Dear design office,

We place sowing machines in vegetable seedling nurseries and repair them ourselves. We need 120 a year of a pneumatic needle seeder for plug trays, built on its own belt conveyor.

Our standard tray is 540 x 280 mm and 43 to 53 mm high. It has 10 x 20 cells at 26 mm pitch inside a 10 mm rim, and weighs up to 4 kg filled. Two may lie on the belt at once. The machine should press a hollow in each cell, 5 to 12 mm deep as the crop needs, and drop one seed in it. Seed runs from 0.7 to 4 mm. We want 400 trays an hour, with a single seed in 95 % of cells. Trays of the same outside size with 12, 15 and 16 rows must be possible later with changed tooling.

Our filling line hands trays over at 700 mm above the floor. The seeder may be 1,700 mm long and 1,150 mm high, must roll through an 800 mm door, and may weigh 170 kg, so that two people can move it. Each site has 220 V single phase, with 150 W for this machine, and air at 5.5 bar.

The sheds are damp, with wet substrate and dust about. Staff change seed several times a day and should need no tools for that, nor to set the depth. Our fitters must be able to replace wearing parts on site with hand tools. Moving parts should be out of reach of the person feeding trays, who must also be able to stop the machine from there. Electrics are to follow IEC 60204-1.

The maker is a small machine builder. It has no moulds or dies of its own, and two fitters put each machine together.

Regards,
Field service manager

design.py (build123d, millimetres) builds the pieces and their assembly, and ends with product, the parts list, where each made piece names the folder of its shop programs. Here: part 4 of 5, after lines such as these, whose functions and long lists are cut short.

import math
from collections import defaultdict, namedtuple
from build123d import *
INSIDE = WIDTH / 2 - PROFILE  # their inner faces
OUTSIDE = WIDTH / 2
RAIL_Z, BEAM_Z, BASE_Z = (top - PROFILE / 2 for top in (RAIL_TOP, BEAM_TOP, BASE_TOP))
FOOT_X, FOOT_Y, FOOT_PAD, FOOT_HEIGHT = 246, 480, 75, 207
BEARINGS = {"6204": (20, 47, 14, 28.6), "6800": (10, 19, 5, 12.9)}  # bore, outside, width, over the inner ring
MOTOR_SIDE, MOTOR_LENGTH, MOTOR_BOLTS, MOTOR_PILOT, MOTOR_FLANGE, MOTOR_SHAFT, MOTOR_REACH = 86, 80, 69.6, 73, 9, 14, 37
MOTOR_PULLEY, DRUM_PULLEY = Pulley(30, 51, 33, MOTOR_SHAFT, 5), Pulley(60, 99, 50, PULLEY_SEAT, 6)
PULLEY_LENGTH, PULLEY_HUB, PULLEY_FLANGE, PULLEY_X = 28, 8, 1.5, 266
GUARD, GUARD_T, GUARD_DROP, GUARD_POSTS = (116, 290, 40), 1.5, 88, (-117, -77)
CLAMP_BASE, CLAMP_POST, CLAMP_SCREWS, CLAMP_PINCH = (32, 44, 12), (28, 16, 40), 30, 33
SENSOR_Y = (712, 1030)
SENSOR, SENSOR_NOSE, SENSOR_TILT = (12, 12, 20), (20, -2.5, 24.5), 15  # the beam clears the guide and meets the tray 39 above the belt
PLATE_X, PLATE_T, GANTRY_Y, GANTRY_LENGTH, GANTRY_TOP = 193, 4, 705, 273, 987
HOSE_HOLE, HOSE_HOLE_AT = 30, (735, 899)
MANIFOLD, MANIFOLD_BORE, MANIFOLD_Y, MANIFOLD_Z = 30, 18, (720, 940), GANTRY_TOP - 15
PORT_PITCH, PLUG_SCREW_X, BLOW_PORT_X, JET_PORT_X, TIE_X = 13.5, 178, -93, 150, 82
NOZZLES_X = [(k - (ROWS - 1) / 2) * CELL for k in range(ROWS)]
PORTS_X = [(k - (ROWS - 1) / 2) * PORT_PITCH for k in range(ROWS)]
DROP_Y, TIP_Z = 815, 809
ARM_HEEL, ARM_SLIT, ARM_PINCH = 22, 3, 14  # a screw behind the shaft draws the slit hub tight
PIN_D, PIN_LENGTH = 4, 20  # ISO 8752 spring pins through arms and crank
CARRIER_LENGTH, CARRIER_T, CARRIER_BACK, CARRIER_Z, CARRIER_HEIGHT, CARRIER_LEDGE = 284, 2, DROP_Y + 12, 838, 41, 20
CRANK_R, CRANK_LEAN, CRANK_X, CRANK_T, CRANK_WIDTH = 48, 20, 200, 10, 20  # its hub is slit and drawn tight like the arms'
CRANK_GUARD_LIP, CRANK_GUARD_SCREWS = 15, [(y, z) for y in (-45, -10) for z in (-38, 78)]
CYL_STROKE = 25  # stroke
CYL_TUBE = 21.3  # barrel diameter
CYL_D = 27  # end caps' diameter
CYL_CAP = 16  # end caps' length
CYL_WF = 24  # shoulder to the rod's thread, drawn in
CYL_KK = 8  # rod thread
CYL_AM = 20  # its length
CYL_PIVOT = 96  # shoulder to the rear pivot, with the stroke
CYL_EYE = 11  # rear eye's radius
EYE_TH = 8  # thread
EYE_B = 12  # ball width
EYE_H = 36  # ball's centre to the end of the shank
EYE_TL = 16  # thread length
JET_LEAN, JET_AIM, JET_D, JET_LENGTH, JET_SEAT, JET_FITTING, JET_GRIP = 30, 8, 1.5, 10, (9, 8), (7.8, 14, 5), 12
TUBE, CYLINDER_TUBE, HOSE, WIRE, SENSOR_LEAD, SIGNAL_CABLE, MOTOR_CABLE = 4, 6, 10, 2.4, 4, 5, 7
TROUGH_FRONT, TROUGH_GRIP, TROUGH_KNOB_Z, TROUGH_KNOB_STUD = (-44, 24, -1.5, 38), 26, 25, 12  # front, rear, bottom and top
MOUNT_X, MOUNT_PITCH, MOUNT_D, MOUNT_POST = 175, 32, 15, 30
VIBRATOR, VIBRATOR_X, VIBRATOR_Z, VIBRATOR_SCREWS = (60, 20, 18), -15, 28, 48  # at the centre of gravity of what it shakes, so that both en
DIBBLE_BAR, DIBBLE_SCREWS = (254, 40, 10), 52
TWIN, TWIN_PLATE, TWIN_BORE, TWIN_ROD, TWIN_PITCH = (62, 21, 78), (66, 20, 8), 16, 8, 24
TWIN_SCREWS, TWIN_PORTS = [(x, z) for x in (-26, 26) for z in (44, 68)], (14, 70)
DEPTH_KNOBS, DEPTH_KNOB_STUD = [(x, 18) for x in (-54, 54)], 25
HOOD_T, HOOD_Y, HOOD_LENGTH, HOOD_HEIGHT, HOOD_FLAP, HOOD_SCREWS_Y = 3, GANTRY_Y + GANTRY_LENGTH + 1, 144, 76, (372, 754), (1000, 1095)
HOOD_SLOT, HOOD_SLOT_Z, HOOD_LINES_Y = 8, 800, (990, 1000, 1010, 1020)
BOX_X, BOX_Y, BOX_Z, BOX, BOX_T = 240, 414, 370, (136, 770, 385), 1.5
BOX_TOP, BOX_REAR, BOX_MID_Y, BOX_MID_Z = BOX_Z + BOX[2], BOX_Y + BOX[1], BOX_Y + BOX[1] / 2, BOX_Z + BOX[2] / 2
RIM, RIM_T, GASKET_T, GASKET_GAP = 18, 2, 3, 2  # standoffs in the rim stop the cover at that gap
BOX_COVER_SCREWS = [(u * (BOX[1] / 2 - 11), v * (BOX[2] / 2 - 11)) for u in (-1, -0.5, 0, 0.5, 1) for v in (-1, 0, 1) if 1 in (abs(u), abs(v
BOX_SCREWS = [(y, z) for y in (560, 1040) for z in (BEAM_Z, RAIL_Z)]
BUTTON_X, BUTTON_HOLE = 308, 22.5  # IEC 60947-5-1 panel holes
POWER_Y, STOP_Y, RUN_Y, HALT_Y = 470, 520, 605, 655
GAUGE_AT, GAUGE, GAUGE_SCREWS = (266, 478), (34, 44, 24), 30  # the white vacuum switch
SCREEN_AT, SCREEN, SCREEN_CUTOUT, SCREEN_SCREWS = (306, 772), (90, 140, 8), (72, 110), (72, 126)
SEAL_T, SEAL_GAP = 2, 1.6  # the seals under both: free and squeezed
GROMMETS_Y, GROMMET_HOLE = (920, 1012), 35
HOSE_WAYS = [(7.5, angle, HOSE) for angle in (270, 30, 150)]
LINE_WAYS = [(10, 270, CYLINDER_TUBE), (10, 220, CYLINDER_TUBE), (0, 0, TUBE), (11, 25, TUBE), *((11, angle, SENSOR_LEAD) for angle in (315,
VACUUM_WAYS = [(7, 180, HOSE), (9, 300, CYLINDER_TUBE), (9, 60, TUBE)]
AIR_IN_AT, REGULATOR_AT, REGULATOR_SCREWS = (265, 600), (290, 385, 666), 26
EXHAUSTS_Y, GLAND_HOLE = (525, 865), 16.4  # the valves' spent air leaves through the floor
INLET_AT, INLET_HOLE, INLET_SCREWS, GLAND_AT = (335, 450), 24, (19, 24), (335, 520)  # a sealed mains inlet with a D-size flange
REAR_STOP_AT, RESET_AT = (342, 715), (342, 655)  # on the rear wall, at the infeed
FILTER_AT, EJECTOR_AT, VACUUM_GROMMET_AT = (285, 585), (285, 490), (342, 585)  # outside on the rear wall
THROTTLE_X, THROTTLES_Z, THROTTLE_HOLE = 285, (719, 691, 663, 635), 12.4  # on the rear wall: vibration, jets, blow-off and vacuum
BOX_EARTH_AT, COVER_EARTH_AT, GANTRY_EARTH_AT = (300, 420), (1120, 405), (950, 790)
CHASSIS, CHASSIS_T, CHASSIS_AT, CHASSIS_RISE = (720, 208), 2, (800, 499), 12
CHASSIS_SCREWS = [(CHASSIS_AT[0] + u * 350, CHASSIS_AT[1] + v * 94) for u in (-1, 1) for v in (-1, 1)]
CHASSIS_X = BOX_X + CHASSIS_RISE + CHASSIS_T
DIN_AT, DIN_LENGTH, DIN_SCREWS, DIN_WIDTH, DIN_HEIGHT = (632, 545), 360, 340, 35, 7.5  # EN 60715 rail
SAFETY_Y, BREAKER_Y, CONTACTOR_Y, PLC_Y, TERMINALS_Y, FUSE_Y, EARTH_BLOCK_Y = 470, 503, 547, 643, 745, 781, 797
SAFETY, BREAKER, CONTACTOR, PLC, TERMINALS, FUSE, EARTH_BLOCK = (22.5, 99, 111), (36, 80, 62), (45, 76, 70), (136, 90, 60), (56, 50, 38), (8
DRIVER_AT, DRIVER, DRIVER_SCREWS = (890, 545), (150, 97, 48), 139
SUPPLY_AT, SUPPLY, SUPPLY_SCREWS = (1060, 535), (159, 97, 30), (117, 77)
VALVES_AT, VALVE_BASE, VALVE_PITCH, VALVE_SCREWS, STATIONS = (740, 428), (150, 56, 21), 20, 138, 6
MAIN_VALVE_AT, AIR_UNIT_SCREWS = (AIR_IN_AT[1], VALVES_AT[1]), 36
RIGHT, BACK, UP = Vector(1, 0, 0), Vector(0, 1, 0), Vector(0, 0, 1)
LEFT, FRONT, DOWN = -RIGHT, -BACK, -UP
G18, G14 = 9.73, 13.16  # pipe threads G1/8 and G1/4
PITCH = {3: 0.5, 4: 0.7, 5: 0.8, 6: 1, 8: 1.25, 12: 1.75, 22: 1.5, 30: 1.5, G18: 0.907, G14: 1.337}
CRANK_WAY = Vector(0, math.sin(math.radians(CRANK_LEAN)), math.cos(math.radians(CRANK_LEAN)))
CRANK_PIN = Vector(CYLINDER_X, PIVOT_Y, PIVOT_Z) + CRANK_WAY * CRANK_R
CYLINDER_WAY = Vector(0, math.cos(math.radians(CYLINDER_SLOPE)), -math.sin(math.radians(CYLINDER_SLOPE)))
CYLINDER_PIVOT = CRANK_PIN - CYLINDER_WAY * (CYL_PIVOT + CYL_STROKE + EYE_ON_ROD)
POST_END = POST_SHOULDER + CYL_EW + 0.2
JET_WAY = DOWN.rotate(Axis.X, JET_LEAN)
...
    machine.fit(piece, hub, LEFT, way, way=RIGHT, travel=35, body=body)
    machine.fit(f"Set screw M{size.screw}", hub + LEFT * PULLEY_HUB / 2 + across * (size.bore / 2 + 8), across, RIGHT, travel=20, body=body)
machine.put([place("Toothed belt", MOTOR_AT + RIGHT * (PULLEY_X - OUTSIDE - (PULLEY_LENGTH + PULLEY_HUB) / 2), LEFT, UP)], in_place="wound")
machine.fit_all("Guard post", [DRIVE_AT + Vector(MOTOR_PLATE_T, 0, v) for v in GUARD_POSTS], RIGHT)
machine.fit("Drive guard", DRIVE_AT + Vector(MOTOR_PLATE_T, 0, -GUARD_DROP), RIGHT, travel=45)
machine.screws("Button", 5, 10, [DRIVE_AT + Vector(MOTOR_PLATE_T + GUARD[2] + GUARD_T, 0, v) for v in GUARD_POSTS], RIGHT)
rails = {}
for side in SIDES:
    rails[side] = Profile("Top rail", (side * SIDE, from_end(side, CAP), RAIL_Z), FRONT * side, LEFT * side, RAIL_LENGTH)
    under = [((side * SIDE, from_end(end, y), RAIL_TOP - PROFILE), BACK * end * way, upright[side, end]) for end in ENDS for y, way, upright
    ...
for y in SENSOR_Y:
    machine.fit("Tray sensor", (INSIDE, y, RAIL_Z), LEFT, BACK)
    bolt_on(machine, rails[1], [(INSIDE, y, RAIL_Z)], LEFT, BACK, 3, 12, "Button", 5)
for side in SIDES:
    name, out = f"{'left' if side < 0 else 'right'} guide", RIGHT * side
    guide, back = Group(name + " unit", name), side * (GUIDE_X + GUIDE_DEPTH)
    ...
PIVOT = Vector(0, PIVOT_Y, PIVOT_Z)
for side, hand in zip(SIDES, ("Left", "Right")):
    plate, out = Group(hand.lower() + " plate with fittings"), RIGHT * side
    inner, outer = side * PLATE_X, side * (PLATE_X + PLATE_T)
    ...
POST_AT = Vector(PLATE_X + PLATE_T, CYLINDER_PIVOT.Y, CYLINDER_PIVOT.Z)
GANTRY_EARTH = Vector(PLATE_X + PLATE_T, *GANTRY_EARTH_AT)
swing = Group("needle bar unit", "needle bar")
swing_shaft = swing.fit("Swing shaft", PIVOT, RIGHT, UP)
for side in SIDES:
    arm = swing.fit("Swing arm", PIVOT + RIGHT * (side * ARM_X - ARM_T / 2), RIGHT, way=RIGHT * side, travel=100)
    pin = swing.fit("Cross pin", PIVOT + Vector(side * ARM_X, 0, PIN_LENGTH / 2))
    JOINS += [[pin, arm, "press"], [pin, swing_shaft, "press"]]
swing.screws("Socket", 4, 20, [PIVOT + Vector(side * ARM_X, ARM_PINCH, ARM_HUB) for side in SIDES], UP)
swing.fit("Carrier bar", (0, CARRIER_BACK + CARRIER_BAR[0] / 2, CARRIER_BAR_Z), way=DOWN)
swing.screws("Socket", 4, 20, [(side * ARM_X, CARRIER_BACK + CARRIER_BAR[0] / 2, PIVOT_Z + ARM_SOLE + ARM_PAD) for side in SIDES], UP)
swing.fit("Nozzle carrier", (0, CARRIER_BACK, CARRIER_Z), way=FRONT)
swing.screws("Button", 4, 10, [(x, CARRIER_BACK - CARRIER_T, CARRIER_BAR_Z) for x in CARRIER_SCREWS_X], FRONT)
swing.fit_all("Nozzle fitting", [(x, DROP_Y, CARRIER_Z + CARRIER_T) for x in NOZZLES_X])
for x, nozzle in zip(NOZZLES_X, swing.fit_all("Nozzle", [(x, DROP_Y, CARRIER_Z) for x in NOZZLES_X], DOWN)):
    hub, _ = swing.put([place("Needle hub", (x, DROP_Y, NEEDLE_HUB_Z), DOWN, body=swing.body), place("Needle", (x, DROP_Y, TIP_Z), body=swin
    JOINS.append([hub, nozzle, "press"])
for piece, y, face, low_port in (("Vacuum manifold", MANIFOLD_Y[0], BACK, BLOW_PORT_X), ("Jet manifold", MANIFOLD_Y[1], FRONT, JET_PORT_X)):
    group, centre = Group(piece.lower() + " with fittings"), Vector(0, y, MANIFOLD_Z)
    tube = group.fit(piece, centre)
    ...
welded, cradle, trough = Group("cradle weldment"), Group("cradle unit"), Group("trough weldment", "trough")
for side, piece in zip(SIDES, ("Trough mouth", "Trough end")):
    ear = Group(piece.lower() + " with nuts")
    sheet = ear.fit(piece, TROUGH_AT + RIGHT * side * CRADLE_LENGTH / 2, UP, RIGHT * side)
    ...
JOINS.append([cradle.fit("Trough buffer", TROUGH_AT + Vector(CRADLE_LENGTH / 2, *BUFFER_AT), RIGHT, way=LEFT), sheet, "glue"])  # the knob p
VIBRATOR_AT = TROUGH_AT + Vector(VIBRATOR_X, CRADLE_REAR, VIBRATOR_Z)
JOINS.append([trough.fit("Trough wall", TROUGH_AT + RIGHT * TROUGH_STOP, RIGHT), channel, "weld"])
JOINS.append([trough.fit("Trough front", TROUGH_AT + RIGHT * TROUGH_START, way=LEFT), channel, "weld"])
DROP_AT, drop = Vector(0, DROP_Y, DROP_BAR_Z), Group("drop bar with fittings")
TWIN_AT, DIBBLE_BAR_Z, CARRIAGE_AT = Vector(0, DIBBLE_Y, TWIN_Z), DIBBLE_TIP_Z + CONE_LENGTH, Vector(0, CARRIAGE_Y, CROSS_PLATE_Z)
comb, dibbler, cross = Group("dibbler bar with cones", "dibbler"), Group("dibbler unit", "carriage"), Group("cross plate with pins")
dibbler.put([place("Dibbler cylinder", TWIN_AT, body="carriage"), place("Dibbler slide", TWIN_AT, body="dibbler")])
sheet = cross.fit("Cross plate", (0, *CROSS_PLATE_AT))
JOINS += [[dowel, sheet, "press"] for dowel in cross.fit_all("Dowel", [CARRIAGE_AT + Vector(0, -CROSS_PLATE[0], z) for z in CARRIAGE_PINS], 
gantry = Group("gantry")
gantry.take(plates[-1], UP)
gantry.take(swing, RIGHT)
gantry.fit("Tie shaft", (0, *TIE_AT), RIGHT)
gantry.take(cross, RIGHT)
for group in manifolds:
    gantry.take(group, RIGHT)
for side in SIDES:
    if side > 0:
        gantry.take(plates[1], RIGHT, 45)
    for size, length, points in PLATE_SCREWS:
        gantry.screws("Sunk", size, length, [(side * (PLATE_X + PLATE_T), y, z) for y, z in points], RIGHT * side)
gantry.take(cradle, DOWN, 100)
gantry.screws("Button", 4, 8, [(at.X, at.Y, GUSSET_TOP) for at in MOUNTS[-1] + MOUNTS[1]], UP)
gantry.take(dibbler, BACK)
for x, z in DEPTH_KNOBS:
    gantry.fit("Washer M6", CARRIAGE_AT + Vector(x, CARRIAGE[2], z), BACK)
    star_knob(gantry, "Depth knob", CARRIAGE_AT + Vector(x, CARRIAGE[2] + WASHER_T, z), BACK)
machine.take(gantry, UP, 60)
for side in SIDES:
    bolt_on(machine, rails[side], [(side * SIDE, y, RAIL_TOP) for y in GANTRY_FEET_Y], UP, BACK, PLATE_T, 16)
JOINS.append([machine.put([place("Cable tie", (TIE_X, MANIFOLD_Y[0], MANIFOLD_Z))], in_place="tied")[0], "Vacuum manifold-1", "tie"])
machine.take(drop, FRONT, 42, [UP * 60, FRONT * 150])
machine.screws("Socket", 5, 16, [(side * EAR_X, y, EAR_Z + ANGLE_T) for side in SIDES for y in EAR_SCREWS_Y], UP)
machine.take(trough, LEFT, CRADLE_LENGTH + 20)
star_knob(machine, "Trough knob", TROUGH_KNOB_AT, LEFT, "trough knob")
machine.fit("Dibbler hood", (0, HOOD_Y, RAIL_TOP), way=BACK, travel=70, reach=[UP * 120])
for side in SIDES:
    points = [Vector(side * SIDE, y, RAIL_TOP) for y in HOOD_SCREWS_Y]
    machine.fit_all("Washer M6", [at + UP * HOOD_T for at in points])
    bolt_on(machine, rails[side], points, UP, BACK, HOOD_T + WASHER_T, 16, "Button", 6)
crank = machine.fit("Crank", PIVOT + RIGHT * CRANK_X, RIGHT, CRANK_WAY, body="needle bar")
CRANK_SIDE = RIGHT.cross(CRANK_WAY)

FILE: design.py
pin = machine.fit("Cross pin", PIVOT + RIGHT * (CRANK_X + CRANK_T / 2) + CRANK_SIDE * PIN_LENGTH / 2, CRANK_SIDE, body="needle bar")
JOINS += [[pin, crank, "press"], [pin, swing_shaft, "press"]]
machine.screws("Socket", 4, 20, [PIVOT + RIGHT * (CRANK_X + CRANK_T / 2) - CRANK_WAY * ARM_PINCH + CRANK_SIDE * CRANK_WIDTH / 2], CRANK_SIDE, "needle bar")
machine.fit("Washer M8", CRANK_PIN + LEFT * (EYE_B / 2 + WASHER_T), RIGHT, body="needle bar")
CYLINDER_AT, CYLINDER_UNDER = CYLINDER_PIVOT + CYLINDER_WAY * CYL_PIVOT, CYLINDER_WAY.cross(RIGHT)
ROD_AT = CYLINDER_AT + CYLINDER_WAY * CYL_STROKE
CYLINDER_PORTS = [-CYL_CAP / 2, CYL_EYE - CYL_PIVOT + CYL_CAP / 2]
PORT_WAY, REEDS = (CYLINDER_WAY + RIGHT * 0.5).normalized(), (-29, -56)
cylinder = Group("swing cylinder unit", "barrel")
cylinder.put([place("Swing cylinder", CYLINDER_AT, CYLINDER_WAY, RIGHT, "barrel"), place("Piston rod", ROD_AT, CYLINDER_WAY, RIGHT, "piston")])
cylinder.fit("Rod nut", CRANK_PIN - CYLINDER_WAY * (EYE_H + 4), CYLINDER_WAY, CYLINDER_UNDER, body="piston")
cylinder.put([place("Rod end", CRANK_PIN, CYLINDER_WAY, CYLINDER_UNDER, "piston"), place("Rod end ball", CRANK_PIN, CYLINDER_WAY, CYLINDER_UNDER, "needle bar")], CYLINDER_WAY)
cylinder.fit_all("Flow control", [CYLINDER_AT + CYLINDER_WAY * s + CYLINDER_UNDER * CYL_D / 2 for s in CYLINDER_PORTS], CYLINDER_UNDER, PORT_WAY)
for switch in cylinder.fit_all("Reed switch", [CYLINDER_AT + CYLINDER_WAY * s for s in REEDS], CYLINDER_WAY, RIGHT, way=-CYLINDER_UNDER):
    JOINS.append([switch, "Swing cylinder-1", "snap"])
machine.take(cylinder, RIGHT)
machine.screws("Socket", 8, 25, [CRANK_PIN + RIGHT * EYE_B / 2], RIGHT, "needle bar")
machine.fit("Washer M5", POST_AT + RIGHT * POST_END, RIGHT)
machine.screws("Socket", 5, 8, [POST_AT + RIGHT * (POST_END + 1)], RIGHT)
machine.fit("Crank guard", PIVOT + RIGHT * (PLATE_X + PLATE_T), way=RIGHT, travel=45)
machine.screws("Button", 4, 6, [PIVOT + Vector(PLATE_X + PLATE_T + GUARD_T, y, z) for y, z in CRANK_GUARD_SCREWS], RIGHT)

# ---- Control box: the mounting plate is filled on the bench
BOX_AT, BOX_FACE = Vector(BOX_X, BOX_Y, BOX_Z), BOX_X + BOX[0]
VALVES_Y = [VALVES_AT[0] + (k - (STATIONS - 1) / 2) * VALVE_PITCH for k in range(STATIONS)]  # swing, dibbler, vibrator, jets, blow-off, ejector


def on_plate(at, rise=0):
    return Vector(CHASSIS_X + rise, *at)


def on_rear(at, out=0):
    return Vector(at[0], BOX_REAR + out, at[1])


def earth_stud(group, sheet, at, inward, tags):
    """A stud that is pressed in from outside, on a patch left bare, with a tag along each of those ways."""
    JOINS.append([group.fit("Earth stud", at, inward, way=-inward), sheet, "press"])
    for k, way in enumerate(tags):
        group.fit("Earth tag", at + inward * (BOX_T + k * TAG_T), inward, way, travel=15)
    group.fit("Earth nut", at + inward * (BOX_T + len(tags) * TAG_T), inward, travel=15)


chassis = Group("filled mounting plate")
sheet = chassis.fit("Mounting plate", on_plate(CHASSIS_AT, -CHASSIS_T), RIGHT)
clinch_nuts(chassis, sheet, [on_plate(at, -CHASSIS_T) for at in CHASSIS_NUTS], LEFT)
chassis.fit("Power supply", on_plate(SUPPLY_AT), RIGHT)

chassis.screws("Button", 3, 6, [on_plate(at, -CHASSIS_T) for at in SUPPLY_SCREWS_AT], LEFT)
for piece, at, pitch, thickness, length in (("DIN rail", DIN_AT, DIN_SCREWS, 1, 6), ("Stepper driver", DRIVER_AT, DRIVER_SCREWS, 3, 8), ("Valve base", VALVES_AT, VALVE_SCREWS, VALVE_BASE[2], 25),
                                            ("Main valve", MAIN_VALVE_AT, AIR_UNIT_SCREWS, AIR_UNIT[2], 30)):
    chassis.fit(piece, on_plate(at), RIGHT)
    chassis.screws("Socket" if length > 10 else "Button", 4, length, [on_plate(spot, thickness) for spot in pair(at, pitch)], RIGHT)
for piece, row in (("Cylinder valve", VALVES_Y[:2]), ("On-off valve", VALVES_Y[2:])):
    chassis.fit_all(piece, [on_plate((y, VALVES_AT[1]), VALVE_BASE[2]) for y in row], RIGHT)
chassis.screws("Socket", 3, 35, [on_plate((y, VALVES_AT[1] + end * VALVE_BOLTS / 2), VALVE_BASE[2] + VALVE[2]) for y in VALVES_Y for end in ENDS], RIGHT)
for piece, y in (("Safety relay", SAFETY_Y), ("Breaker", BREAKER_Y), ("Contactor", CONTACTOR_Y), ("Controller", PLC_Y), ("Terminals", TERMINALS_Y), ("Fuse terminal", FUSE_Y), ("Earth terminals", EARTH_BLOCK_Y)):
    JOINS.append([chassis.fit(piece, on_plate((y, DIN_AT[1])), RIGHT, travel=10), "DIN rail-1", "snap"])

case, box = Group("box weldment"), Group("control box")
back = case.fit("Box back", BOX_AT)
shell = case.fit("Box shell", BOX_AT, travel=390)
frame, RIM_AT = Group("rim with standoffs"), Vector(BOX_FACE - RIM_T, BOX_MID_Y, BOX_MID_Z)
rim = frame.fit("Box rim", RIM_AT, RIGHT)
JOINS += [[standoff, rim, "press"] for standoff in frame.fit_all("Cover standoff", [RIM_AT + Vector(0, u, v) for u, v in BOX_COVER_SCREWS], RIGHT, way=LEFT)]
case.take(frame, RIGHT)
JOINS += [[back, shell, "weld"], [rim, shell, "weld"], [rim, back, "weld"]]  # TIG, watertight along their whole length, and dressed
box.take(case, UP)
JOINS += [[standoff, back, "press"] for standoff in box.fit_all("Plate standoff", [(BOX_X, y, z) for y, z in CHASSIS_SCREWS], RIGHT, way=LEFT)]
clinch_nuts(box, shell, [on_rear(at, -BOX_T) for at in AIR_UNIT_SCREWS_AT], FRONT)
BOX_EARTH = on_rear(BOX_EARTH_AT)
earth_stud(box, shell, BOX_EARTH, FRONT, (RIGHT, DOWN))
UNDER_TOP, OPENING = BOX_TOP - BOX_T, [RIGHT * BOX[0]]
box.fit_all("Throttle", [(THROTTLE_X, BOX_REAR - BOX_T, z) for z in THROTTLES_Z], BACK, way=FRONT, travel=50, reach=OPENING)
box.fit_all("Throttle nut", [(THROTTLE_X, BOX_REAR, z) for z in THROTTLES_Z], BACK)
BUTTONS = []
for name, job, at, out in (
        *((name, job, Vector(BUTTON_X, y, BOX_TOP), UP) for name, job, y in (("Selector", "power selector", POWER_Y), ("Stop button", "emergency stop", STOP_Y), ("Selector", "run selector", RUN_Y), ("Halt button", "halt button", HALT_Y))),
        ("Stop button", "infeed stop", on_rear(REAR_STOP_AT), BACK), ("Reset button", "reset button", on_rear(RESET_AT), BACK)):
    seat, across, move = at, RIGHT, {"type": "slide", "range": [-BUTTON_TRAVEL, 0]}
    if name == "Selector":
        box.fit("Legend plate", at)
        seat, across, move = at + UP * LEGEND_T, Vector(1, -1).normalized(), {"type": "hinge", "range": [0, 90]}
    box.put([place(name + " bezel", seat, out), place(name + " collar", seat, out), place(name + " head", seat + out * BEZEL, out, across, job)], out)
    BUTTONS.append({"name": job, "on": "frame", "moves": job, "at": tuple(seat + out * BEZEL), "axis": tuple(out), **move})
    box.fit(name + " contacts", at - out * BOX_T, out, way=-out, travel=50, reach=OPENING)
SEALED_TOP = BOX_TOP + SEAL_GAP
box.put([place(piece, (*GAUGE_AT, SEALED_TOP)) for piece in ("Vacuum switch", "Switch seal")], UP)
box.screws("Button", 3, 8, [(*at, UNDER_TOP) for at in GAUGE_SCREWS_AT], DOWN, reach=[DOWN * 50, *OPENING])
panel, glass, _ = box.put([place("Touch panel", (*SCREEN_AT, SEALED_TOP)), place("Touch glass", (*SCREEN_AT, SEALED_TOP + SCREEN[2] - 1)), place("Panel seal", (*SCREEN_AT, SEALED_TOP))], UP, 40)
JOINS.append([panel, glass, "glue"])
box.screws("Button", 4, 8, [(*at, UNDER_TOP) for at in SCREEN_SCREWS_AT], DOWN, reach=[DOWN * 50, *OPENING])
JOINS += [[box.fit(piece, (BUTTON_X, y, BOX_TOP), travel=10), shell, "snap"] for piece, y in zip(("Hose grommet", "Lead grommet"), GROMMETS_Y)]
JOINS.append([box.fit("Supply grommet", (*AIR_IN_AT, BOX_Z), DOWN, travel=10), back, "snap"])
AIR_AT = Vector(REGULATOR_AT)
box.put([place("Regulator", AIR_AT), *(place("Regulator " + part, AIR_AT + way * REGULATOR / 2, way) for part, way in (("knob", UP), ("gauge", RIGHT), ("bowl", DOWN)))], FRONT)
box.screws("Socket", 5, 10, [(x, BOX_Y + BOX_T, z) for x, z in REGULATOR_SCREWS_AT], BACK, reach=[BACK * 20, *OPENING])
box.fit("Hose elbow", AIR_AT + FRONT * REGULATOR / 2, FRONT, DOWN)
box.fit("Mains inlet", on_rear(INLET_AT), BACK, LEFT)
box.screws("Button", 3, 6, [on_rear(at, -BOX_T) for at in INLET_SCREWS_AT], FRONT, reach=[FRONT * 30, *OPENING])
box.fit("Gland", on_rear(GLAND_AT), BACK)
box.fit("Gland nut", on_rear(GLAND_AT, -BOX_T), FRONT, travel=30, reach=OPENING)
box.fit_all("Exhaust silencer", [(AIR_IN_AT[0], y, BOX_Z) for y in EXHAUSTS_Y], DOWN)
box.fit_all("Gland nut", [(AIR_IN_AT[0], y, BOX_Z + BOX_T) for y in EXHAUSTS_Y], travel=30, reach=OPENING)
JOINS.append([box.fit("Vacuum grommet", on_rear(VACUUM_GROMMET_AT), BACK, LEFT, travel=10), shell, "snap"])
for piece, at in (("Vacuum filter", FILTER_AT), ("Ejector", EJECTOR_AT)):
    box.fit(piece, on_rear(at), BACK, LEFT)
box.screws("Socket", 4, 30, [on_rear(at, AIR_UNIT[2]) for at in AIR_UNIT_SCREWS_AT], BACK)
machine.fit_all("Box spacer", [(OUTSIDE, y, z) for y, z in BOX_SCREWS], RIGHT)
machine.take(box, RIGHT, 60)
for y, z in BOX_SCREWS:
    machine.fit("Large washer", (BOX_X + BOX_T, y, z), RIGHT, travel=5, reach=[DOWN * 70, *OPENING])
    bolt_on(machine, rails[1] if z == RAIL_Z else beams[1], [(OUTSIDE, y, z)], RIGHT, BACK, BOX_X + BOX_T + LARGE_WASHER_T - OUTSIDE, 25, reach=[DOWN * 70, *OPENING])
machine.take(chassis, RIGHT, 140)
machine.screws("Socket", 5, 10, [on_plate(at) for at in CHASSIS_SCREWS], RIGHT)
JOINS.append([machine.fit("Box gasket", (BOX_FACE, BOX_MID_Y, BOX_MID_Z), RIGHT), rim, "glue"])  # drawn free; the cover squeezes it by a third
lid, COVER_EARTH = Group("cover with its earth stud"), Vector(BOX_FACE + GASKET_GAP + BOX_T, *COVER_EARTH_AT)
earth_stud(lid, lid.fit("Box cover", (BOX_FACE + GASKET_GAP, BOX_MID_Y, BOX_MID_Z), RIGHT), COVER_EARTH, LEFT, (FRONT,))
machine.take(lid, RIGHT)
machine.screws("Button", 4, 6, [(BOX_FACE + GASKET_GAP + BOX_T, BOX_MID_Y + u, BOX_MID_Z + v) for u, v in BOX_COVER_SCREWS], RIGHT)


# ================================================================ Hoses and cables
ORANGE, PALE, LEAD, BLACK = "#f2381c plastic", "#e9ebe8 plastic", "light grey plastic", "black plastic"
LIVE, NEUTRAL, EARTH, PLUS, MINUS = "brown plastic", "blue plastic", "green plastic", "red plastic", "dark blue plastic"
CONTACTS_Z = UNDER_TOP - 44
LANE = BOX_X + 96  # the free room between the units and the box's cover begins here
KINDS = {ORANGE: "air hose", PALE: "air tube", LEAD: "sheathed control cable", BLACK: "four-core motor cable", LIVE: "live wire", NEUTRAL: "neutral wire", EARTH: "earth wire", PLUS: "+24 V wire", MINUS: "0 V wire"}
CABLES = []


def via(at, way, body="frame"):
    return [body, tuple(Vector(at)), tuple(Vector(way).normalized())]


def straight_runs(d, *corners):
    """A line that is laid straight, and bent round each corner at four diameters."""
    corners = [Vector(corner) for corner in corners]
    runs = [b - a for a, b in zip(corners, corners[1:])]
    points = [via(corners[0], runs[0])]
    for corner, before, after in zip(corners[1:], runs, runs[1:]):
        reach = min(4 * d * math.tan(math.radians(before.get_angle(after)) / 2), 0.48 * before.length + 2 * d * (before is runs[0]), 0.48 * after.length + 2 * d * (after is runs[-1]))
        points += [via(corner - before.normalized() * reach, before), via(corner + after.normalized() * reach, after)]
    return points + [via(corners[-1], runs[-1])]


def line(d, finish, points):
    CABLES.append({"name": KINDS[finish], "d": d, "finish": finish, "through": points})


def in_box(d, lane, start, end):
    """From one terminal or port to another, each given with the way that it faces, along a lane under the cover."""
    ends = []
    for at, way in (start, end):
        out = [Vector(at)] if way == RIGHT else [Vector(at), Vector(at) + way * (8 * d + max(at.Z - CONTACTS_Z, 0))]
        ends.append(out + [Vector(LANE + lane, out[-1].Y, out[-1].Z)])
    a, b = ends[0][-1], ends[1][-1]
    corner = [Vector(a.X, b.Y, a.Z)] if min(abs(a.Y - b.Y), abs(a.Z - b.Z)) > 9 * d else []
    return straight_runs(d, *ends[0], *corner, *reversed(ends[1]))


def terminal(y, size, poles, pole, row):
    """On a unit on the DIN rail; row is 1 for the upper terminals and -1 for the lower."""
    width, height, depth = size
    return on_plate((y + (pole - (poles - 1) / 2) * width / poles, DIN_AT[1] + row * 0.39 * height), DIN_HEIGHT + 0.7 * depth - 4), RIGHT


def safety(pole, row):
    return terminal(SAFETY_Y, SAFETY, 4, pole, row)


def breaker(pole, row):
    return terminal(BREAKER_Y, BREAKER, 2, pole, row)


def contactor(pole, row):
    return terminal(CONTACTOR_Y, CONTACTOR, 4, pole, row)


def controller(pole, row):
    return terminal(PLC_Y, PLC, 16, pole, row)


def rail_24v(pole, row):
    """Poles 0 to 3 are bridged for +24 V, 4 to 7 for 0 V."""
    return terminal(TERMINALS_Y, TERMINALS, 8, pole, row)


def fuse(row):
    return terminal(FUSE_Y, FUSE, 1, 0, row)


def earth_block(pole, row):
    return terminal(EARTH_BLOCK_Y, EARTH_BLOCK, 2, pole, row)


def supply(pole):
    return on_plate((SUPPLY_AT[0] + SUPPLY[0] / 2 - 8, SUPPLY_AT[1] + (pole - 3) * 9.5), SUPPLY[2] - 14), RIGHT


def driver(along):
    return on_plate((DRIVER_AT[0] + along, DRIVER_AT[1] - DRIVER[1] / 2 - 5), 27), RIGHT


def contact(y, end, across=0):
    return Vector(BUTTON_X + across, y + end * 13, CONTACTS_Z), DOWN


def rear_contact(at, end):
    return on_rear(at, CONTACTS_Z - BOX_TOP) + UP * end * 13, FRONT


def valve_port(valve, end=0):
    return on_plate((VALVES_Y[valve], VALVES_AT[1] + end * VALVE_PORTS / 2), VALVE_BASE[2] + VALVE[2] + PORT_HEIGHT), RIGHT


def coil(valve):
    return on_plate((VALVES_Y[valve], VALVES_AT[1] + VALVE[1] / 2 + 22), VALVE_BASE[2] + 25), RIGHT


def air_port(unit_at, end):
    return on_rear(unit_at, AIR_UNIT[2] + PORT_HEIGHT) + RIGHT * end * 8


def throttle_port(k, end):
    """The outlet is at end -1, the inlet at end 1."""
    return Vector(THROTTLE_X + end * VALVE_PORTS / 2, BOX_REAR - BOX_T - THROTTLE[2] - PORT_HEIGHT, THROTTLES_Z[k]), FRONT


def tag(stud, inward, below, way):
    """The barrel of an earth tag that lies so far from its stud's foot."""
    return stud + inward * (below + 2.5) + way * TAG_LENGTH, way


def inlet_pin(across):
    return Vector(INLET_AT[0] + across, BOX_REAR - 22, INLET_AT[1] + (5 if across else -5)), FRONT


# ---- Wiring in the box
MAIN_COIL = on_plate((MAIN_VALVE_AT[0], MAIN_VALVE_AT[1] + AIR_UNIT[1] / 2 + 22), 25), RIGHT
for finish, d, lane, start, end in (
        (LIVE, WIRE, 30, contact(POWER_Y, -1, 7), inlet_pin(6)), (NEUTRAL, WIRE, 27, contact(POWER_Y, -1, -7), inlet_pin(-6)), (EARTH, WIRE, 24, inlet_pin(0), tag(BOX_EARTH, FRONT, BOX_T, RIGHT)),
        (EARTH, WIRE, -8, tag(BOX_EARTH, FRONT, BOX_T + TAG_T, DOWN), earth_block(1, -1)), (EARTH, WIRE, -8, earth_block(1, 1), supply(2)),
        (LIVE, WIRE, 0, contact(POWER_Y, 1, 7), breaker(0, 1)), (NEUTRAL, WIRE, 3, contact(POWER_Y, 1, -7), breaker(1, 1)), (LIVE, WIRE, 30, breaker(0, -1), supply(0)), (NEUTRAL, WIRE, 27, breaker(1, -1), supply(1)),
        (PLUS, WIRE, 3, supply(6), rail_24v(3, 1)), (MINUS, WIRE, 6, supply(4), rail_24v(7, 1)), (PLUS, WIRE, -16, rail_24v(3, -1), fuse(-1)),
        (LEAD, SENSOR_LEAD, 24, safety(0, 1), contact(STOP_Y, -1)), (LEAD, SENSOR_LEAD, 35, contact(STOP_Y, 1), rear_contact(REAR_STOP_AT, -1)), (LEAD, SENSOR_LEAD, 35, safety(1, 1), rear_contact(RESET_AT, -1)),
        (LEAD, SENSOR_LEAD, 29, safety(2, 1), contactor(2, 1)), (PLUS, WIRE, 18, safety(3, 1), fuse(1)), (MINUS, WIRE, 18, safety(0, -1), rail_24v(6, -1)), (LEAD, SENSOR_LEAD, 24, safety(1, -1), controller(1, -1)),
        (PLUS, WIRE, 15, safety(3, -1), contactor(3, -1)), (MINUS, WIRE, 0, contactor(3, 1), rail_24v(4, 1)),
        (PLUS, WIRE, 12, contactor(0, 1), rail_24v(1, 1)), (PLUS, WIRE, 3, contactor(0, -1), driver(10)), (MINUS, WIRE, 6, rail_24v(7, -1), driver(17)),
        (PLUS, WIRE, 15, contactor(1, 1), fuse(1)), (PLUS, WIRE, 0, contactor(1, -1), controller(13, -1)), (LEAD, SENSOR_LEAD, 22, MAIN_COIL, controller(11, -1)),
        (PLUS, WIRE, 9, controller(14, -1), fuse(1)), (MINUS, WIRE, 12, controller(15, -1), rail_24v(5, -1)),
        (LEAD, SIGNAL_CABLE, 16, controller(12, -1), driver(-30)), (LEAD, SIGNAL_CABLE, 20, (Vector(*SCREEN_AT, SEALED_TOP - 32), DOWN), controller(15, 1)),
        (LEAD, SENSOR_LEAD, 18, (Vector(GAUGE_AT[0], GAUGE_AT[1] + 3, SEALED_TOP - 10), DOWN), controller(0, 1)), (LEAD, SENSOR_LEAD, 6, contact(HALT_Y, -1), controller(3, 1)),
        (LEAD, SENSOR_LEAD, 12, contact(RUN_Y, -1), controller(2, 1)),
        *((LEAD, SENSOR_LEAD, 5 * valve - 8, coil(valve), controller(2 * valve, -1)) for valve in range(STATIONS))):
    line(d, finish, in_box(d, lane, start, end))
COVER_TAG, COVER_LOOP = tag(COVER_EARTH, LEFT, BOX_T, FRONT)[0], earth_block(0, -1)[0]  # the lead is long enough to set the cover down
line(WIRE, EARTH, straight_runs(WIRE, COVER_TAG, (COVER_TAG.X, 520, COVER_TAG.Z), (LANE + 32, 520, COVER_LOOP.Z - 20), (LANE + 32, COVER_LOOP.Y, COVER_LOOP.Z), COVER_LOOP))
MOTOR_LEAD, GLAND_IN = MOTOR_AT + Vector(15 - MOTOR_LENGTH, -MOTOR_SIDE / 2), driver(38)[0]
line(MOTOR_CABLE, BLACK, straight_runs(MOTOR_CABLE, MOTOR_LEAD, MOTOR_LEAD + FRONT * 90, (GLAND_AT[0], BOX_REAR + 80, GLAND_AT[1]), (GLAND_AT[0], BOX_REAR - 150, GLAND_AT[1]), (GLAND_AT[0], GLAND_IN.Y, GLAND_IN.Z), GLAND_IN))

AIR_OUT, MAIN = AIR_AT + Vector(0, -REGULATOR / 2 - HOSE_ELBOW.rise, -HOSE_ELBOW.reach), on_plate(MAIN_VALVE_AT, AIR_RISE)
line(HOSE, ORANGE, [via(AIR_OUT, DOWN), via((289, 350, 580), (0.1, 0.1, -1)), via((326, 386, 425), (1, 0.6, -3.5)), via((341, 409, 364), (0, 1, -0.75)), via((320, 500, 345), (-0.5, 1, -0.2)),
                    via((282, 564, 330), (-0.45, 1, 0)), via((*AIR_IN_AT, BOX_Z - 5), UP), via(MAIN + DOWN * (AIR_UNIT[1] / 2 + PORT_HEIGHT), UP)])
line(HOSE, ORANGE, straight_runs(HOSE, MAIN + BACK * (AIR_UNIT[0] / 2 + PORT_HEIGHT), on_plate(VALVES_AT, AIR_RISE) + FRONT * (VALVE_BASE[0] / 2 + PORT_HEIGHT)))
for k in range(len(THROTTLES_Z)):
    line(CYLINDER_TUBE, PALE, in_box(CYLINDER_TUBE, 21 - 7 * k, valve_port(2 + k), throttle_port(k, 1)))
for y, exhaust in zip(EXHAUSTS_Y, (MAIN + FRONT * (AIR_UNIT[0] / 2 + PORT_HEIGHT), on_plate(VALVES_AT, AIR_RISE) + BACK * (VALVE_BASE[0] / 2 + PORT_HEIGHT))):
    line(HOSE, ORANGE, straight_runs(HOSE, exhaust, (exhaust.X, y, exhaust.Z), (exhaust.X, y, BOX_Z + SILENCER_NECK)))

# ---- Through the rear wall to the ejector and the filter
VACUUM_WAY, MOTIVE_WAY, GAUGE_WAY = (Plane(on_rear(VACUUM_GROMMET_AT), LEFT, BACK).from_local_coords(Vector(radius, 0).rotate(Axis.Z, angle)) for radius, angle, _ in VACUUM_WAYS)
MOTIVE, EJECTOR_IN, SUCTION, FILTER_IN, FILTER_OUT = throttle_port(3, -1)[0], air_port(EJECTOR_AT, -1), air_port(EJECTOR_AT, 1), air_port(FILTER_AT, -1), air_port(FILTER_AT, 1)
line(CYLINDER_TUBE, PALE, straight_runs(CYLINDER_TUBE, MOTIVE, *((at.X, BOX_REAR + out, at.Z) for at, out in ((MOTIVE, -75), (MOTIVE_WAY, -75), (MOTIVE_WAY, 95), (EJECTOR_IN, 95))), EJECTOR_IN))
line(CYLINDER_TUBE, PALE, straight_runs(CYLINDER_TUBE, FILTER_OUT, FILTER_OUT + BACK * 26, SUCTION + BACK * 26, SUCTION))
GAUGE_PORT = on_rear(FILTER_AT, AIR_UNIT[2] / 2) + RIGHT * (AIR_UNIT[0] / 2 + PORT_HEIGHT)
line(TUBE, PALE, [*in_box(TUBE, -18, (Vector(GAUGE_AT[0], GAUGE_AT[1] - 3, SEALED_TOP - 10), DOWN), (GAUGE_WAY, FRONT)), via(GAUGE_PORT, LEFT)])


def through_grommet(y, way, lane, end):
    """Down through the grommet, and straight back to the rear wall; or across to its lane, down, and along to a port or terminal."""
    (radius, angle, d), at = way, end[0]
    mouth = Vector(BUTTON_X, y, BOX_TOP) + Vector(radius, 0).rotate(Axis.Z, angle)
    if lane is None:
        return straight_runs(d, mouth + UP * 6, (mouth.X, mouth.Y, at.Z), at + FRONT * 4 * d, at)
    x = LANE + lane
    corner = [(x, mouth.Y, at.Z)] if abs(mouth.Y - at.Y) > 9 * d else []
    return straight_runs(d, mouth + UP * 6, mouth + DOWN * 35, (x, mouth.Y, mouth.Z - 110), *corner, (x, at.Y, at.Z), at)


# ---- The three orange hoses: vacuum, blow-off and jets
TO_FILTER = straight_runs(HOSE, VACUUM_WAY, *((at.X, BOX_REAR + 80, at.Z) for at in (VACUUM_WAY, FILTER_IN)), FILTER_IN)[1:]
HOLE_AT, FITTING_Z = Vector(PLATE_X + PLATE_T / 2, *HOSE_HOLE_AT), GANTRY_TOP - MANIFOLD - HOSE_FITTING_HEIGHT
for way, (points, slip, end, onward) in zip(HOSE_WAYS, (
        ([via((HOSE_ELBOW.reach, GANTRY_Y - HOSE_ELBOW.rise, MANIFOLD_Z), RIGHT), via((TIE_X, 697, 958), (1, 0.2, -0.35)), via((150, 710, 927), (1, 0.3, -0.5))], Vector(0, -6, 3), (VACUUM_WAY, FRONT), TO_FILTER),
        ([via((BLOW_PORT_X, MANIFOLD_Y[0], FITTING_Z), DOWN), via((-45, 720, 904), RIGHT), via((20, 720, 929), (1, 0, 0.55)), via((TIE_X, 718, 950), RIGHT), via((150, 724, 922), (1, 0.1, -0.6))], Vector(0, 1, -6), throttle_port(2, -1), []),
        ([via((JET_PORT_X, MANIFOLD_Y[1], FITTING_Z), DOWN), via((150, 903, 915), FRONT), via((146, 810, 950), FRONT), via((160, 760, 932), (0.7, -1, -0.7))], Vector(0, 5, 4), throttle_port(1, -1), []))):
    line(HOSE, ORANGE, [*points, via(HOLE_AT + slip, (1, 0.15, -0.3)), via(Vector(238, 785, 876) + slip, (0.5, 1, -0.45)), via(Vector(280, 865, 834) + slip, (0.5, 1, -0.7)), *through_grommet(GROMMETS_Y[0], way, None, end), *onward])

# ---- Ten tubes to the nozzles, and ten to the jets in the drop bar
ELBOW_Z, ARCH_Z = MANIFOLD_Z + SMALL_ELBOW.reach, 1028
for tap, x, seat in zip(PORTS_X, NOZZLES_X, JET_SEATS):
    start, end = Vector(tap, MANIFOLD_Y[0] + MANIFOLD / 2 + SMALL_ELBOW.rise, ELBOW_Z), Vector(x, DROP_Y, CARRIER_Z + CARRIER_T + NIPPLE_HEIGHT)
    line(TUBE, PALE, [via(start, UP), via((0.65 * tap + 0.35 * x, 776, ARCH_Z), (x - tap, 70, 0)), via(end, DOWN, "needle bar")])
    start, end = Vector(tap, MANIFOLD_Y[1] - MANIFOLD / 2 - SMALL_ELBOW.rise, ELBOW_Z), DROP_AT + seat - JET_WAY * JET_FITTING[1]
    line(TUBE, PALE, [via(start, UP), via((0.7 * tap + 0.3 * x, 875, ARCH_Z - 4), (x - tap, -100, 0)), via((x - (x - tap) / 4 + 6, 800, 950), (0, -0.35, -1)), via(end + Vector(0, -9, 36), DOWN), via(end, JET_WAY), via(end + JET_WAY * JET_GRIP, JET_WAY)])

# ---- Tubes and leads of the cylinders, the sensors, the gantry's earth and the vibrator, through the second grommet
CYLINDER_OUTLETS = [CYLINDER_AT + CYLINDER_WAY * s + CYLINDER_UNDER * (CYL_D / 2 + FLOW_CONTROL.rise) + PORT_WAY * FLOW_CONTROL.reach for s in CYLINDER_PORTS]
REED_OUTLETS = [CYLINDER_AT + CYLINDER_WAY * s - CYLINDER_UNDER * (CYL_TUBE / 2 + 3) + RIGHT * 3.5 for s in REEDS]
TWIN_OUTLETS = [TWIN_AT + Vector(SMALL_ELBOW.reach, TWIN[1] / 2 + SMALL_ELBOW.rise, z) for z in TWIN_PORTS]
SENSOR_OUTLETS = [Vector(INSIDE - 10, y + SENSOR_NOSE[0] + SENSOR[0] / 2, RAIL_Z + 6) for y in SENSOR_Y]
IN_HOOD_SLOT = [via((PLATE_X + HOOD_T / 2, y, HOOD_SLOT_Z), RIGHT) for y in HOOD_LINES_Y]
SLANT = (0.5, 0.9, -1)
for way, (finish, points, lane, end) in zip(LINE_WAYS, (
        (PALE, [via(CYLINDER_OUTLETS[0], PORT_WAY, "barrel"), via((272, 962, 848), SLANT)], 35, valve_port(0, 1)),
        (PALE, [via(CYLINDER_OUTLETS[1], PORT_WAY, "barrel"), via((256, 930, 850), SLANT)], 25, valve_port(0, -1)),
        (PALE, [via(TWIN_OUTLETS[0], RIGHT, "carriage"), via((125, 1016, 818), (1, -0.1, -0.1)), IN_HOOD_SLOT[2], via((272, 1012, 801), RIGHT)], 19, valve_port(1, -1)),
        (PALE, [via(TWIN_OUTLETS[1], RIGHT, "carriage"), via((115, 1020, 900), (1, 0, 0.7)), via((190, 1012, 932), RIGHT), via((286, 1008, 835), (0.4, 0, -1))], 29, valve_port(1, 1)),
        (LEAD, [via(REED_OUTLETS[0], BACK + RIGHT, "barrel"), via((243, 868, 935), (0.3, 1, -1.5)), via((266, 910, 888), (0.2, 1, -1.5))], 37, controller(5, 1)),
        (LEAD, [via(REED_OUTLETS[1], BACK + RIGHT, "barrel"), via((240, 838, 935), (0.1, 1, -1.3)), via((254, 900, 880), (0.3, 1, -1))], 33, controller(7, 1)),
        (LEAD, [via(TWIN_AT + Vector(TWIN[0] / 2 + 2, 0, TWIN_PISTON[0] + 22), UP, "carriage"), via((58, 1016, 868), (1, 0.4, 0)), via((190, 1020, 920), RIGHT), via((280, 1020, 825), (0.4, 0, -1))], 29, controller(9, 1)),
        (LEAD, [via(SENSOR_OUTLETS[0], BACK), via((180, 778, RAIL_Z), BACK), via((180, 960, RAIL_Z), BACK), via((172, 994, 775), UP), IN_HOOD_SLOT[1], via((275, 1019, 788), RIGHT)], -12, controller(13, 1)),
        (LEAD, [via(SENSOR_OUTLETS[1], BACK), via((178, 1076, 768), UP), via((170, 1045, 796), FRONT), IN_HOOD_SLOT[3], via((278, 1026, 795), RIGHT)], 3, controller(11, 1)),
        (EARTH, [via(*tag(GANTRY_EARTH, RIGHT, 0, BACK)), via((230, 1002, 791), (1, 0.4, 0)), via((278, 1013, 795), RIGHT)], -4, earth_block(0, 1)),
        (PALE, [via(VIBRATOR_AT + Vector(VIBRATOR[0] / 2 + 12, VIBRATOR[2] / 2), RIGHT), via((120, 935, 795), (1, 0.8, 0)), IN_HOOD_SLOT[0], via((262, 1006, 804), RIGHT)], None, throttle_port(0, -1)))):
    line(way[2], finish, [*points, *through_grommet(GROMMETS_Y[1], way, lane, end)])


# ================================================================ What each piece is
PROFILE_ALLOY, BAR_ALLOY, STEEL, SHEET_STEEL, SHAFT_STEEL = "aluminium 6063-T6", "aluminium 6061-T6", "mild steel S235", "steel DC01", "steel C45"
STAINLESS, GALVANISED, BRASS = "stainless steel 304", "galvanised steel DX51D", "brass C360"
ACETAL, POLYETHYLENE, CLEAR_SHEET, FOAM = "acetal (POM)", "HDPE", "PET", "foam"
GREY, BLUE = "#a4a6aa paint", "#12306e paint"

MADE = [
    (PROFILE_ALLOY, "aluminium", ["Top rail", "Base runner", "Cross member", "Left leg", "Right leg", "End beam", "Middle beam", "Drum post", "Deck bearer", "Guide channel", "Vacuum manifold", "Jet manifold"]),
    (BAR_ALLOY, "aluminium", ["Tension block", "Bearing block", "Block cover", "Manifold plug", "Manifold cleat", "Tie shaft", "Cross plate", "Swing arm", "Crank", "Carrier bar", "Dibbler carriage", "Dibbler bar", "Dibbler cone"]),
    (BAR_ALLOY, "black anodised aluminium", ["Bearing housing"]),
    (SHEET_STEEL, GREY, ["End panel", "Side panel", "Drive guard", "Crank guard"]),
    (SHEET_STEEL, BLUE, ["Box shell", "Box back", "Box rim", "Box cover"]),
    (STEEL, "zinc steel", ["Foot plate", "Motor plate", "Guide nut", "Drum tube", "Idler hub", "Drive hub"]),
    (SHAFT_STEEL, "blackened steel", ["Idler axle", "Drive shaft"]),
    (GALVANISED, "zinc steel", ["Mounting plate"]),
    (STAINLESS, "stainless steel", ["Deck", "Guide hanger", "Guide rod", "Guide lead-in", "Left side plate", "Right side plate", "Swing shaft", "Pivot post", "Nozzle carrier", "Height bracket",
                                    "Seed trough", "Trough wall", "Trough front", "Trough cradle", "Trough end", "Trough mouth", "Left trough hanger", "Right trough hanger"]),
    (ACETAL, "white plastic", ["Drop bar"]),
    (CLEAR_SHEET, "clear", ["Dibbler hood"]),
    (ACETAL, BLACK, ["Belt edge guide"]),
    (POLYETHYLENE, "#2fa36b plastic", ["Guide strip"]),
    (BRASS, "brass", ["Nozzle"]),
    (FOAM, "black rubber", ["Box gasket"])]
PIECES = {name: {"folder": name.lower().replace(" ", "_").replace("-", "_"), "material": material, "finish": finish} for material, finish, names in MADE for name in names}


def thread(male, d, start, end):
    return {"male": male, "d": d, "pitch": PITCH[d], "from": tuple(start), "to": tuple(end)}


def stud(d, length):
    return thread(True, d, (0, 0, 0), (0, 0, -length))


def sockets(d, points, way, depth):
    return [thread(False, d, at, Vector(at) + way * depth) for at in points]


def buy(piece, name, material, finish, grams, *threads, **more):
    PIECES[piece] = {"bought": name, "material": material, "finish": finish, "grams": grams, **({"threads": list(threads)} if threads else {}), **more}


STANDARD = {
    "Foot nut": "ISO4032 M12", "Rod nut": "ISO4035 M8", "Gland": "GLAND M16", "Gland nut": "ISO4035 M16x1.5", "Washer M8": "ISO7089 M8", "Washer M6": "ISO7089 M6", "Washer M5": "ISO7089 M5", "Washer M4": "ISO7089 M4",
    "Throttle nut": "ISO4035 M12x1", "Earth nut": "ISO4032 M4", "Earth stud": "STUD M4x12", "Clinch nut": "CLINCH M4", "Knob nut": "CLINCH M6", "Trough buffer": "FOOT 10x3", "Cover standoff": "STANDOFF M4x4",
    "Dowel": "ISO2338 8x16", "Plate standoff": "STANDOFF M5x12", "Set screw M5": "ISO4026 M5x8", "Set screw M6": "ISO4026 M6x8",
    **{f"Bearing {number} {ring}": f"BEARING {number}" for number in BEARINGS for ring in ("inner", "outer")}}
PIECES.update({piece: {"bought": name} for piece, name in STANDARD.items()})
for number in BEARINGS:  # all bearings are sealed on both sides (2RS) and greased for life
    for ring in ("inner", "outer"):
        PIECES[f"Bearing {number} {ring}"]["material"] = "bearing steel, sealed 2RS"
for piece in ("Clinch nut", "Knob nut"):  # the hardened kind that is made for stainless sheet
    PIECES[piece].update(material="hardened stainless steel", finish="stainless steel")
SCREW_STANDARDS = {"Socket": "ISO4762 M", "Button": "ISO7380 M", "Sunk": "ISO10642 M", "Tapping": "TAPPING "}
for kind, d, length in SCREW_SIZES:
    if kind == "Frame":
        buy(screw_name(kind, d, length), f"socket cap screw with captive washer M{d} x {length}, A2", STAINLESS, "stainless steel", round(8 + 0.35 * length), stud(d, length - WASHER_T))
    elif kind == "Flange":
        buy(screw_name(kind, d, length), f"hexagon flange bolt DIN 6921 M{d} x {length}, A2", STAINLESS, "stainless steel", round(4 + 0.2 * length), stud(d, length))
    else:
        PIECES[screw_name(kind, d, length)] = {"bought": f"{SCREW_STANDARDS[kind]}{d}x{length}", "finish": "stainless steel"}
for d in (5, 6, 8):
    buy(f"Slot nut M{d}", f"slide-in T-nut for slot 8, M{d}, 22 long", "mild steel", "zinc steel", 13, thread(False, d, (0, 0, 1.2), (0, 0, -6.4)))

# Frame and conveyor
buy("Corner bracket", "die-cast corner bracket for 40 profile, 39 x 39 x 35", "zinc", "zinc steel", 85)
buy("End cap", "end cap for 40 x 40 profile, with a ribbed peg", "PA6", BLACK, 6)
CASTOR = "plate castor 125 x 48, polyurethane on iron, 250 kg, fixed or swivelling with brake"
for piece in ("Left fork", "Right fork"):
    buy(piece, CASTOR, "mild steel", "zinc steel", 800)
buy("Swivel plate", CASTOR, "mild steel", "zinc steel", 520)
buy("Swivel fork", CASTOR, "mild steel", "zinc steel", 600)
buy("Tyre", CASTOR, "polyurethane", "#7d1a20 plastic", 280)
buy("Wheel centre", CASTOR, "cast iron", "#8c8f92 paint", 1100)
buy("Levelling foot", "levelling foot M12 x 180, pad 75, 800 kg", "mild steel", "zinc steel", 480, thread(True, 12, (0, 0, 34), (0, 0, FOOT_HEIGHT)))
buy("Conveyor belt", "conveyor belt, PVC on polyester, 2 x 360, 2956 long, with pinned lacing", "rubber", "#24503a rubber", 2700, flexible=True)  # stretched by 0.3 % as drawn; soft PVC on two plies of fabric
MOTOR = "NEMA stepper motor 34, 86 x 80, keyed shaft 14, 4.5 N m, 4.2 A"
buy("Motor", MOTOR, "steel and aluminium", "black paint", 2250)
buy("Motor shaft", MOTOR, "steel", "steel", 50)
buy("Key", "parallel key DIN 6885 A 5 x 5 x 20", "steel C45", "steel", 4)
for piece, size, grams in (("Motor pulley", MOTOR_PULLEY, 95), ("Drum pulley", DRUM_PULLEY, 400)):
    buy(piece, f"timing pulley HTD 5M, {size.teeth} teeth, 15 mm belt, bore {size.bore}, keyway", "aluminium 6061", "aluminium", grams,
        thread(False, size.screw, (0, size.bore / 2, PULLEY_HUB / 2), (0, size.hub / 2, PULLEY_HUB / 2)))
buy("Toothed belt", "timing belt round-tooth 5 mm, 15 wide, endless, 600 long, 120 teeth", "rubber", "black rubber", 30, flexible=True)
for piece, d, length, grams in (("Guard post", 5, GUARD[2], 16), ("Trough post", 4, MOUNT_POST, 9)):
    buy(piece, f"hexagon standoff M{d} x {length}, male and female, stud {d + 1} long", STAINLESS, "stainless steel", grams, stud(d, d + 1), *sockets(d, [(0, 0, length)], DOWN, 10))
buy("Large washer", "large washer ISO 7093, 8.4 x 24 x 2", STAINLESS, "stainless steel", 6.2)
buy("Stop pin", "slotted spring pin ISO 8752, 4 x 14", "spring steel", "blackened steel", 0.9)
buy("Cross pin", "slotted spring pin ISO 8752 4 x 20, heavy duty, 11.24 kN", "spring steel", "blackened steel", 1.2)
buy("Tray sensor", "laser photoelectric sensor with background suppression, 24 V PNP, set 15 to 100 mm on black, on its tilting foot", "PBT", BLACK, 30)
buy("Rod clamp", "split foot clamp for a 10 mm rod", "PA6-GF30", BLACK, 45, *sockets(5, [(0, 0.75, CLAMP_PINCH)], BACK, CLAMP_POST[1] / 2 - 0.75))

# Gantry
buy("Nozzle fitting", "push-in fitting M5, 4 mm tube, straight, long stud coated with sealant", "brass", "nickel", 6, stud(5, 8))
LUER_NEEDLE = "blunt dispensing needle, 21 gauge x 6, with a brass Luer hub"
buy("Needle hub", LUER_NEEDLE, "brass", "brass", 2.2)
buy("Needle", LUER_NEEDLE, STAINLESS, "stainless steel", 0.02)
buy("Jet fitting", "push-in fitting M5, 4 mm tube, straight, round with hexagon socket, 10 bar", "brass", "nickel", 3, stud(5, JET_FITTING[2]))
for piece, length in (("Trough knob", TROUGH_KNOB_STUD), ("Depth knob", DEPTH_KNOB_STUD)):
    buy(piece, f"star knob 32, M6x{length} stud, DIN 6336", "pa6, glass-filled", BLACK, 9)
    buy(piece + " stud", PIECES[piece]["bought"], "zinc steel", "zinc steel", round(3.3 + 0.21 * length, 1), stud(6, length))
buy("Tube elbow", "push-in elbow M5, 4 mm tube, swivelling, 10 bar", "brass and PBT", BLACK, 4, stud(5, SMALL_ELBOW.stud))
buy("Hose elbow", "push-in elbow G1/4, 10 mm tube, swivelling, 10 bar", "brass and PBT", BLACK, 24, stud(G14, HOSE_ELBOW.stud))
buy("Flow control", "one-way flow control elbow G1/8, 6 mm tube, 10 bar", "brass and PBT", BLACK, 20, stud(G18, FLOW_CONTROL.stud))
buy("Small flow control", "one-way flow control elbow M5, 4 mm tube, 10 bar", "brass and PBT", BLACK, 7, stud(5, SMALL_ELBOW.stud))
buy("Hose fitting", "compact push-in fitting G1/4, 10 mm tube, 10 bar", "brass", BLACK, 14, stud(G14, 7))
buy("Cable tie", "cable tie 4.8 x 200", "PA6", "white plastic", 1.2, flexible=True)
buy("Rubber mount", "rubber mount 15 x 15, M4 stud and M4 thread", "rubber", "black rubber", 8, stud(4, 8), *sockets(4, [(0, 0, MOUNT_D)], DOWN, 6.5))
buy("Vibrator", "pneumatic ball vibrator, 130 N at 4 bar", "aluminium", "aluminium", 70, *sockets(4, [(end * VIBRATOR_SCREWS / 2, 0, 0) for end in ENDS], UP, 10))
TWIN_CYLINDER = "twin-rod air cylinder 16 x 25 with reed switch, 240 N at 6 bar"
buy("Dibbler cylinder", TWIN_CYLINDER, "aluminium", "aluminium", 230, *sockets(5, [(0, TWIN[1] / 2, z) for z in TWIN_PORTS], FRONT, 6))
buy("Dibbler slide", TWIN_CYLINDER, "steel and aluminium", "chrome", 75, *sockets(4, [(side * DIBBLE_SCREWS / 2, 0, -1 - TWIN_PLATE[2]) for side in SIDES], UP, TWIN_PLATE[2]))
ROUND_CYLINDER, ROD_END = "round air cylinder 20 x 25, magnetic piston, adjustable air cushions at both ends, 188 N at 6 bar", "female rod end M8, right-hand, bore 8, 10 kN"
buy("Swing cylinder", ROUND_CYLINDER, "stainless steel 304 and aluminium", "black paint", 148, *sockets(G18, [(0, CYL_D / 2, s) for s in CYLINDER_PORTS], FRONT, 5))
buy("Piston rod", ROUND_CYLINDER, "stainless steel", "chrome", 55, thread(True, CYL_KK, (0, 0, CYL_WF), (0, 0, CYL_WF + CYL_AM)))
buy("Rod end", ROD_END, "zinc steel", "zinc steel", 33, *sockets(EYE_TH, [(0, 0, -EYE_H)], UP, EYE_TL))
buy("Rod end ball", ROD_END, "bearing steel", "chrome", 10)
buy("Reed switch", "reed switch 24 V on a clip for a 20 mm round cylinder", "PBT", BLACK, 8)

# Control box
buy("Box spacer", "spacer sleeve 8.5 x 24 x 10", "aluminium", "aluminium", 11)
buy("Power supply", "enclosed power supply 24 V 150 W, 6.5 A, 159 x 97 x 30", "aluminium", "aluminium", 480,
    *sockets(3, [(u * SUPPLY_SCREWS[0] / 2, v * SUPPLY_SCREWS[1] / 2, 0) for u, v in CORNERS], UP, 5))
buy("DIN rail", "top-hat rail EN 60715, 35 x 7.5 x 360", "mild steel", "zinc steel", 120)
buy("Stepper driver", "stepper driver 24 V, 7.2 A peak, step and direction", "aluminium", "black paint", 600)
buy("Valve base", "six-station valve manifold with push-in ports for supply and common exhaust", "aluminium", "aluminium", 420,
    *sockets(3, [(y - VALVES_AT[0], end * VALVE_BOLTS / 2, VALVE_BASE[2]) for y in VALVES_Y for end in ENDS], DOWN, 10))
buy("Main valve", "3/2 solenoid soft-start and dump valve, shut and venting at rest, with push-in ports, 24 V 3 W", "aluminium", "#d9d9d4 paint", 230)
buy("Exhaust silencer", "bulkhead silencer M16 x 1.5 with a push-in port for 10 mm tube", "brass", "brass", 40, {"male": True, "d": 16, "pitch": 1.5, "from": (0, 0, 0), "to": (0, 0, -SILENCER_NECK)})
buy("Cylinder valve", "5/2 solenoid air valve, spring return, with two push-in outlets, 24 V 2.5 W", "aluminium", "#d9d9d4 paint", 110)
buy("On-off valve", "2/2 solenoid air valve, shut at rest, with push-in outlet, 24 V 2.5 W", "aluminium", "#d9d9d4 paint", 100)
buy("Throttle", "needle valve for panel mounting M12 x 1, with push-in ports, 10 bar", "brass and PBT", "nickel", 45, {**thread(True, 12, (0, 0, 0), (0, 0, THROTTLE_NECK)), "pitch": 1})
buy("Ejector", "vacuum ejector, 2 mm nozzle, 80 L/min, with silencer", "aluminium", "aluminium", 110)
buy("Vacuum filter", "vacuum filter, 30 micron, with bowl and gauge port", "PC", "clear", 60)
buy("Breaker", "residual-current circuit breaker with overload trip, 2 poles, C6, 30 mA, 230 V", "PA6", "white plastic", 240)
buy("Safety relay", "emergency-stop safety relay, two channels, monitored reset, 24 V 2 W", "PA6", "yellow plastic", 190)
buy("Contactor", "contactor, 9 A, coil 24 V 3 W, with mirror contact", "PA6", "#d0d0cc plastic", 340)
buy("Controller", "programmable controller 24 V 5 W, 14 inputs, 10 transistor outputs with pulse train", "ABS", "dark grey plastic", 420)
buy("Terminals", "terminal block for DIN rail, 8 poles, 2.5 mm2", "brass and PA6", "grey plastic", 90)
buy("Fuse terminal", "fuse terminal for DIN rail, with a 5 x 20 fuse of 2 A", "brass and PA6", BLACK, 20)
buy("Earth terminals", "protective earth terminal block that clamps onto the DIN rail, 2 poles, 2.5 mm2", "brass and PA6", "green plastic", 40)
buy("Earth tag", "ring terminal M4, 1.5 mm2", "copper", "tin", 1.5)
buy("Legend plate", "legend plate for a 22 mm operator", "ABS", BLACK, 3)
for piece, name, head, grams in (("Selector", "panel selector switch 22 mm, 2 positions, maintained, 2 NO, 10 A", BLACK, 6), ("Stop button", "emergency stop, latching red mushroom 40, metal collar 22 mm, 2 NC", "#d0202a plastic", 14),
                                 ("Halt button", "mushroom push button 22 mm, 30 mm head, 1 NC", "#d0202a plastic", 8), ("Reset button", "push button 22 mm, blue, momentary, 1 NO", "#1f5fc4 plastic", 4)):
    buy(piece + " bezel", name, "zinc", "chrome", 30, stud(22, 14))
    buy(piece + " collar", name, "PA6", BLACK, 2)
    buy(piece + " head", name, "PA6", head, grams)
    buy(piece + " contacts", name, "PA6", "grey plastic", 32, *sockets(22, [(0, 0, 0)], DOWN, 14))
VACUUM_SWITCH, TOUCH_PANEL = "digital vacuum switch 24 V, 0 to -100 kPa, IP65, with panel seal", "touch panel 4.3 inch, 24 V 4 W, IP65, with panel seal"
buy("Vacuum switch", VACUUM_SWITCH, "ABS", "white plastic", 45, *sockets(3, [(0, end * GAUGE_SCREWS / 2, 0) for end in ENDS], UP, 8))
buy("Switch seal", VACUUM_SWITCH, "rubber EPDM", "black rubber", 3)
buy("Touch panel", TOUCH_PANEL, "ABS", BLACK, 260, *sockets(4, [(u * SCREEN_SCREWS[0] / 2, v * SCREEN_SCREWS[1] / 2, 0) for u, v in CORNERS], UP, 6))
buy("Panel seal", TOUCH_PANEL, "rubber EPDM", "black rubber", 11)
buy("Touch glass", TOUCH_PANEL, "glass", "#c9c4cc plastic", 30)
for piece, lines in (("Hose grommet", "three hoses"), ("Lead grommet", "eleven lines"), ("Supply grommet", "one hose"), ("Vacuum grommet", "a hose and two tubes")):
    buy(piece, f"closed rubber grommet, hole 35, panel 1.5, pierced for {lines}", "rubber", "black rubber", 6)
REGULATOR_NAME = "filter-regulator G1/4, 0.5 to 8.5 bar, with gauge and shut-off valve"
buy("Regulator", REGULATOR_NAME, "aluminium", "aluminium", 230, *sockets(5, [(side * REGULATOR_SCREWS / 2, REGULATOR_BACK, 0) for side in SIDES], FRONT, 11),
    *(thread(False, d, way * REGULATOR / 2, way * (REGULATOR / 2 - depth)) for way, d, depth in REGULATOR_PORTS))
buy("Regulator knob", REGULATOR_NAME, "POM", BLACK, 25, stud(30, 7))
buy("Regulator gauge", REGULATOR_NAME, "steel", "chrome", 55, stud(G18, 7))
buy("Regulator bowl", REGULATOR_NAME, "PC", "#9fb0bd plastic", 45, stud(30, 7))
buy("Mains inlet", "locking mains inlet, 250 V 16 A, IP65, with a sealing D-size flange", "PA6", BLACK, 18, *sockets(3, [(-side * INLET_SCREWS[0] / 2, side * INLET_SCREWS[1] / 2, 0) for side in SIDES], UP, 5))


def hinge(name, on, moves, at, **more):
    return {"name": name, "type": "hinge", "on": on, "moves": moves, "at": tuple(at), "axis": tuple(RIGHT), **more}


def copies(name, piece):
    return [at * piece for at in PLACES[name]]
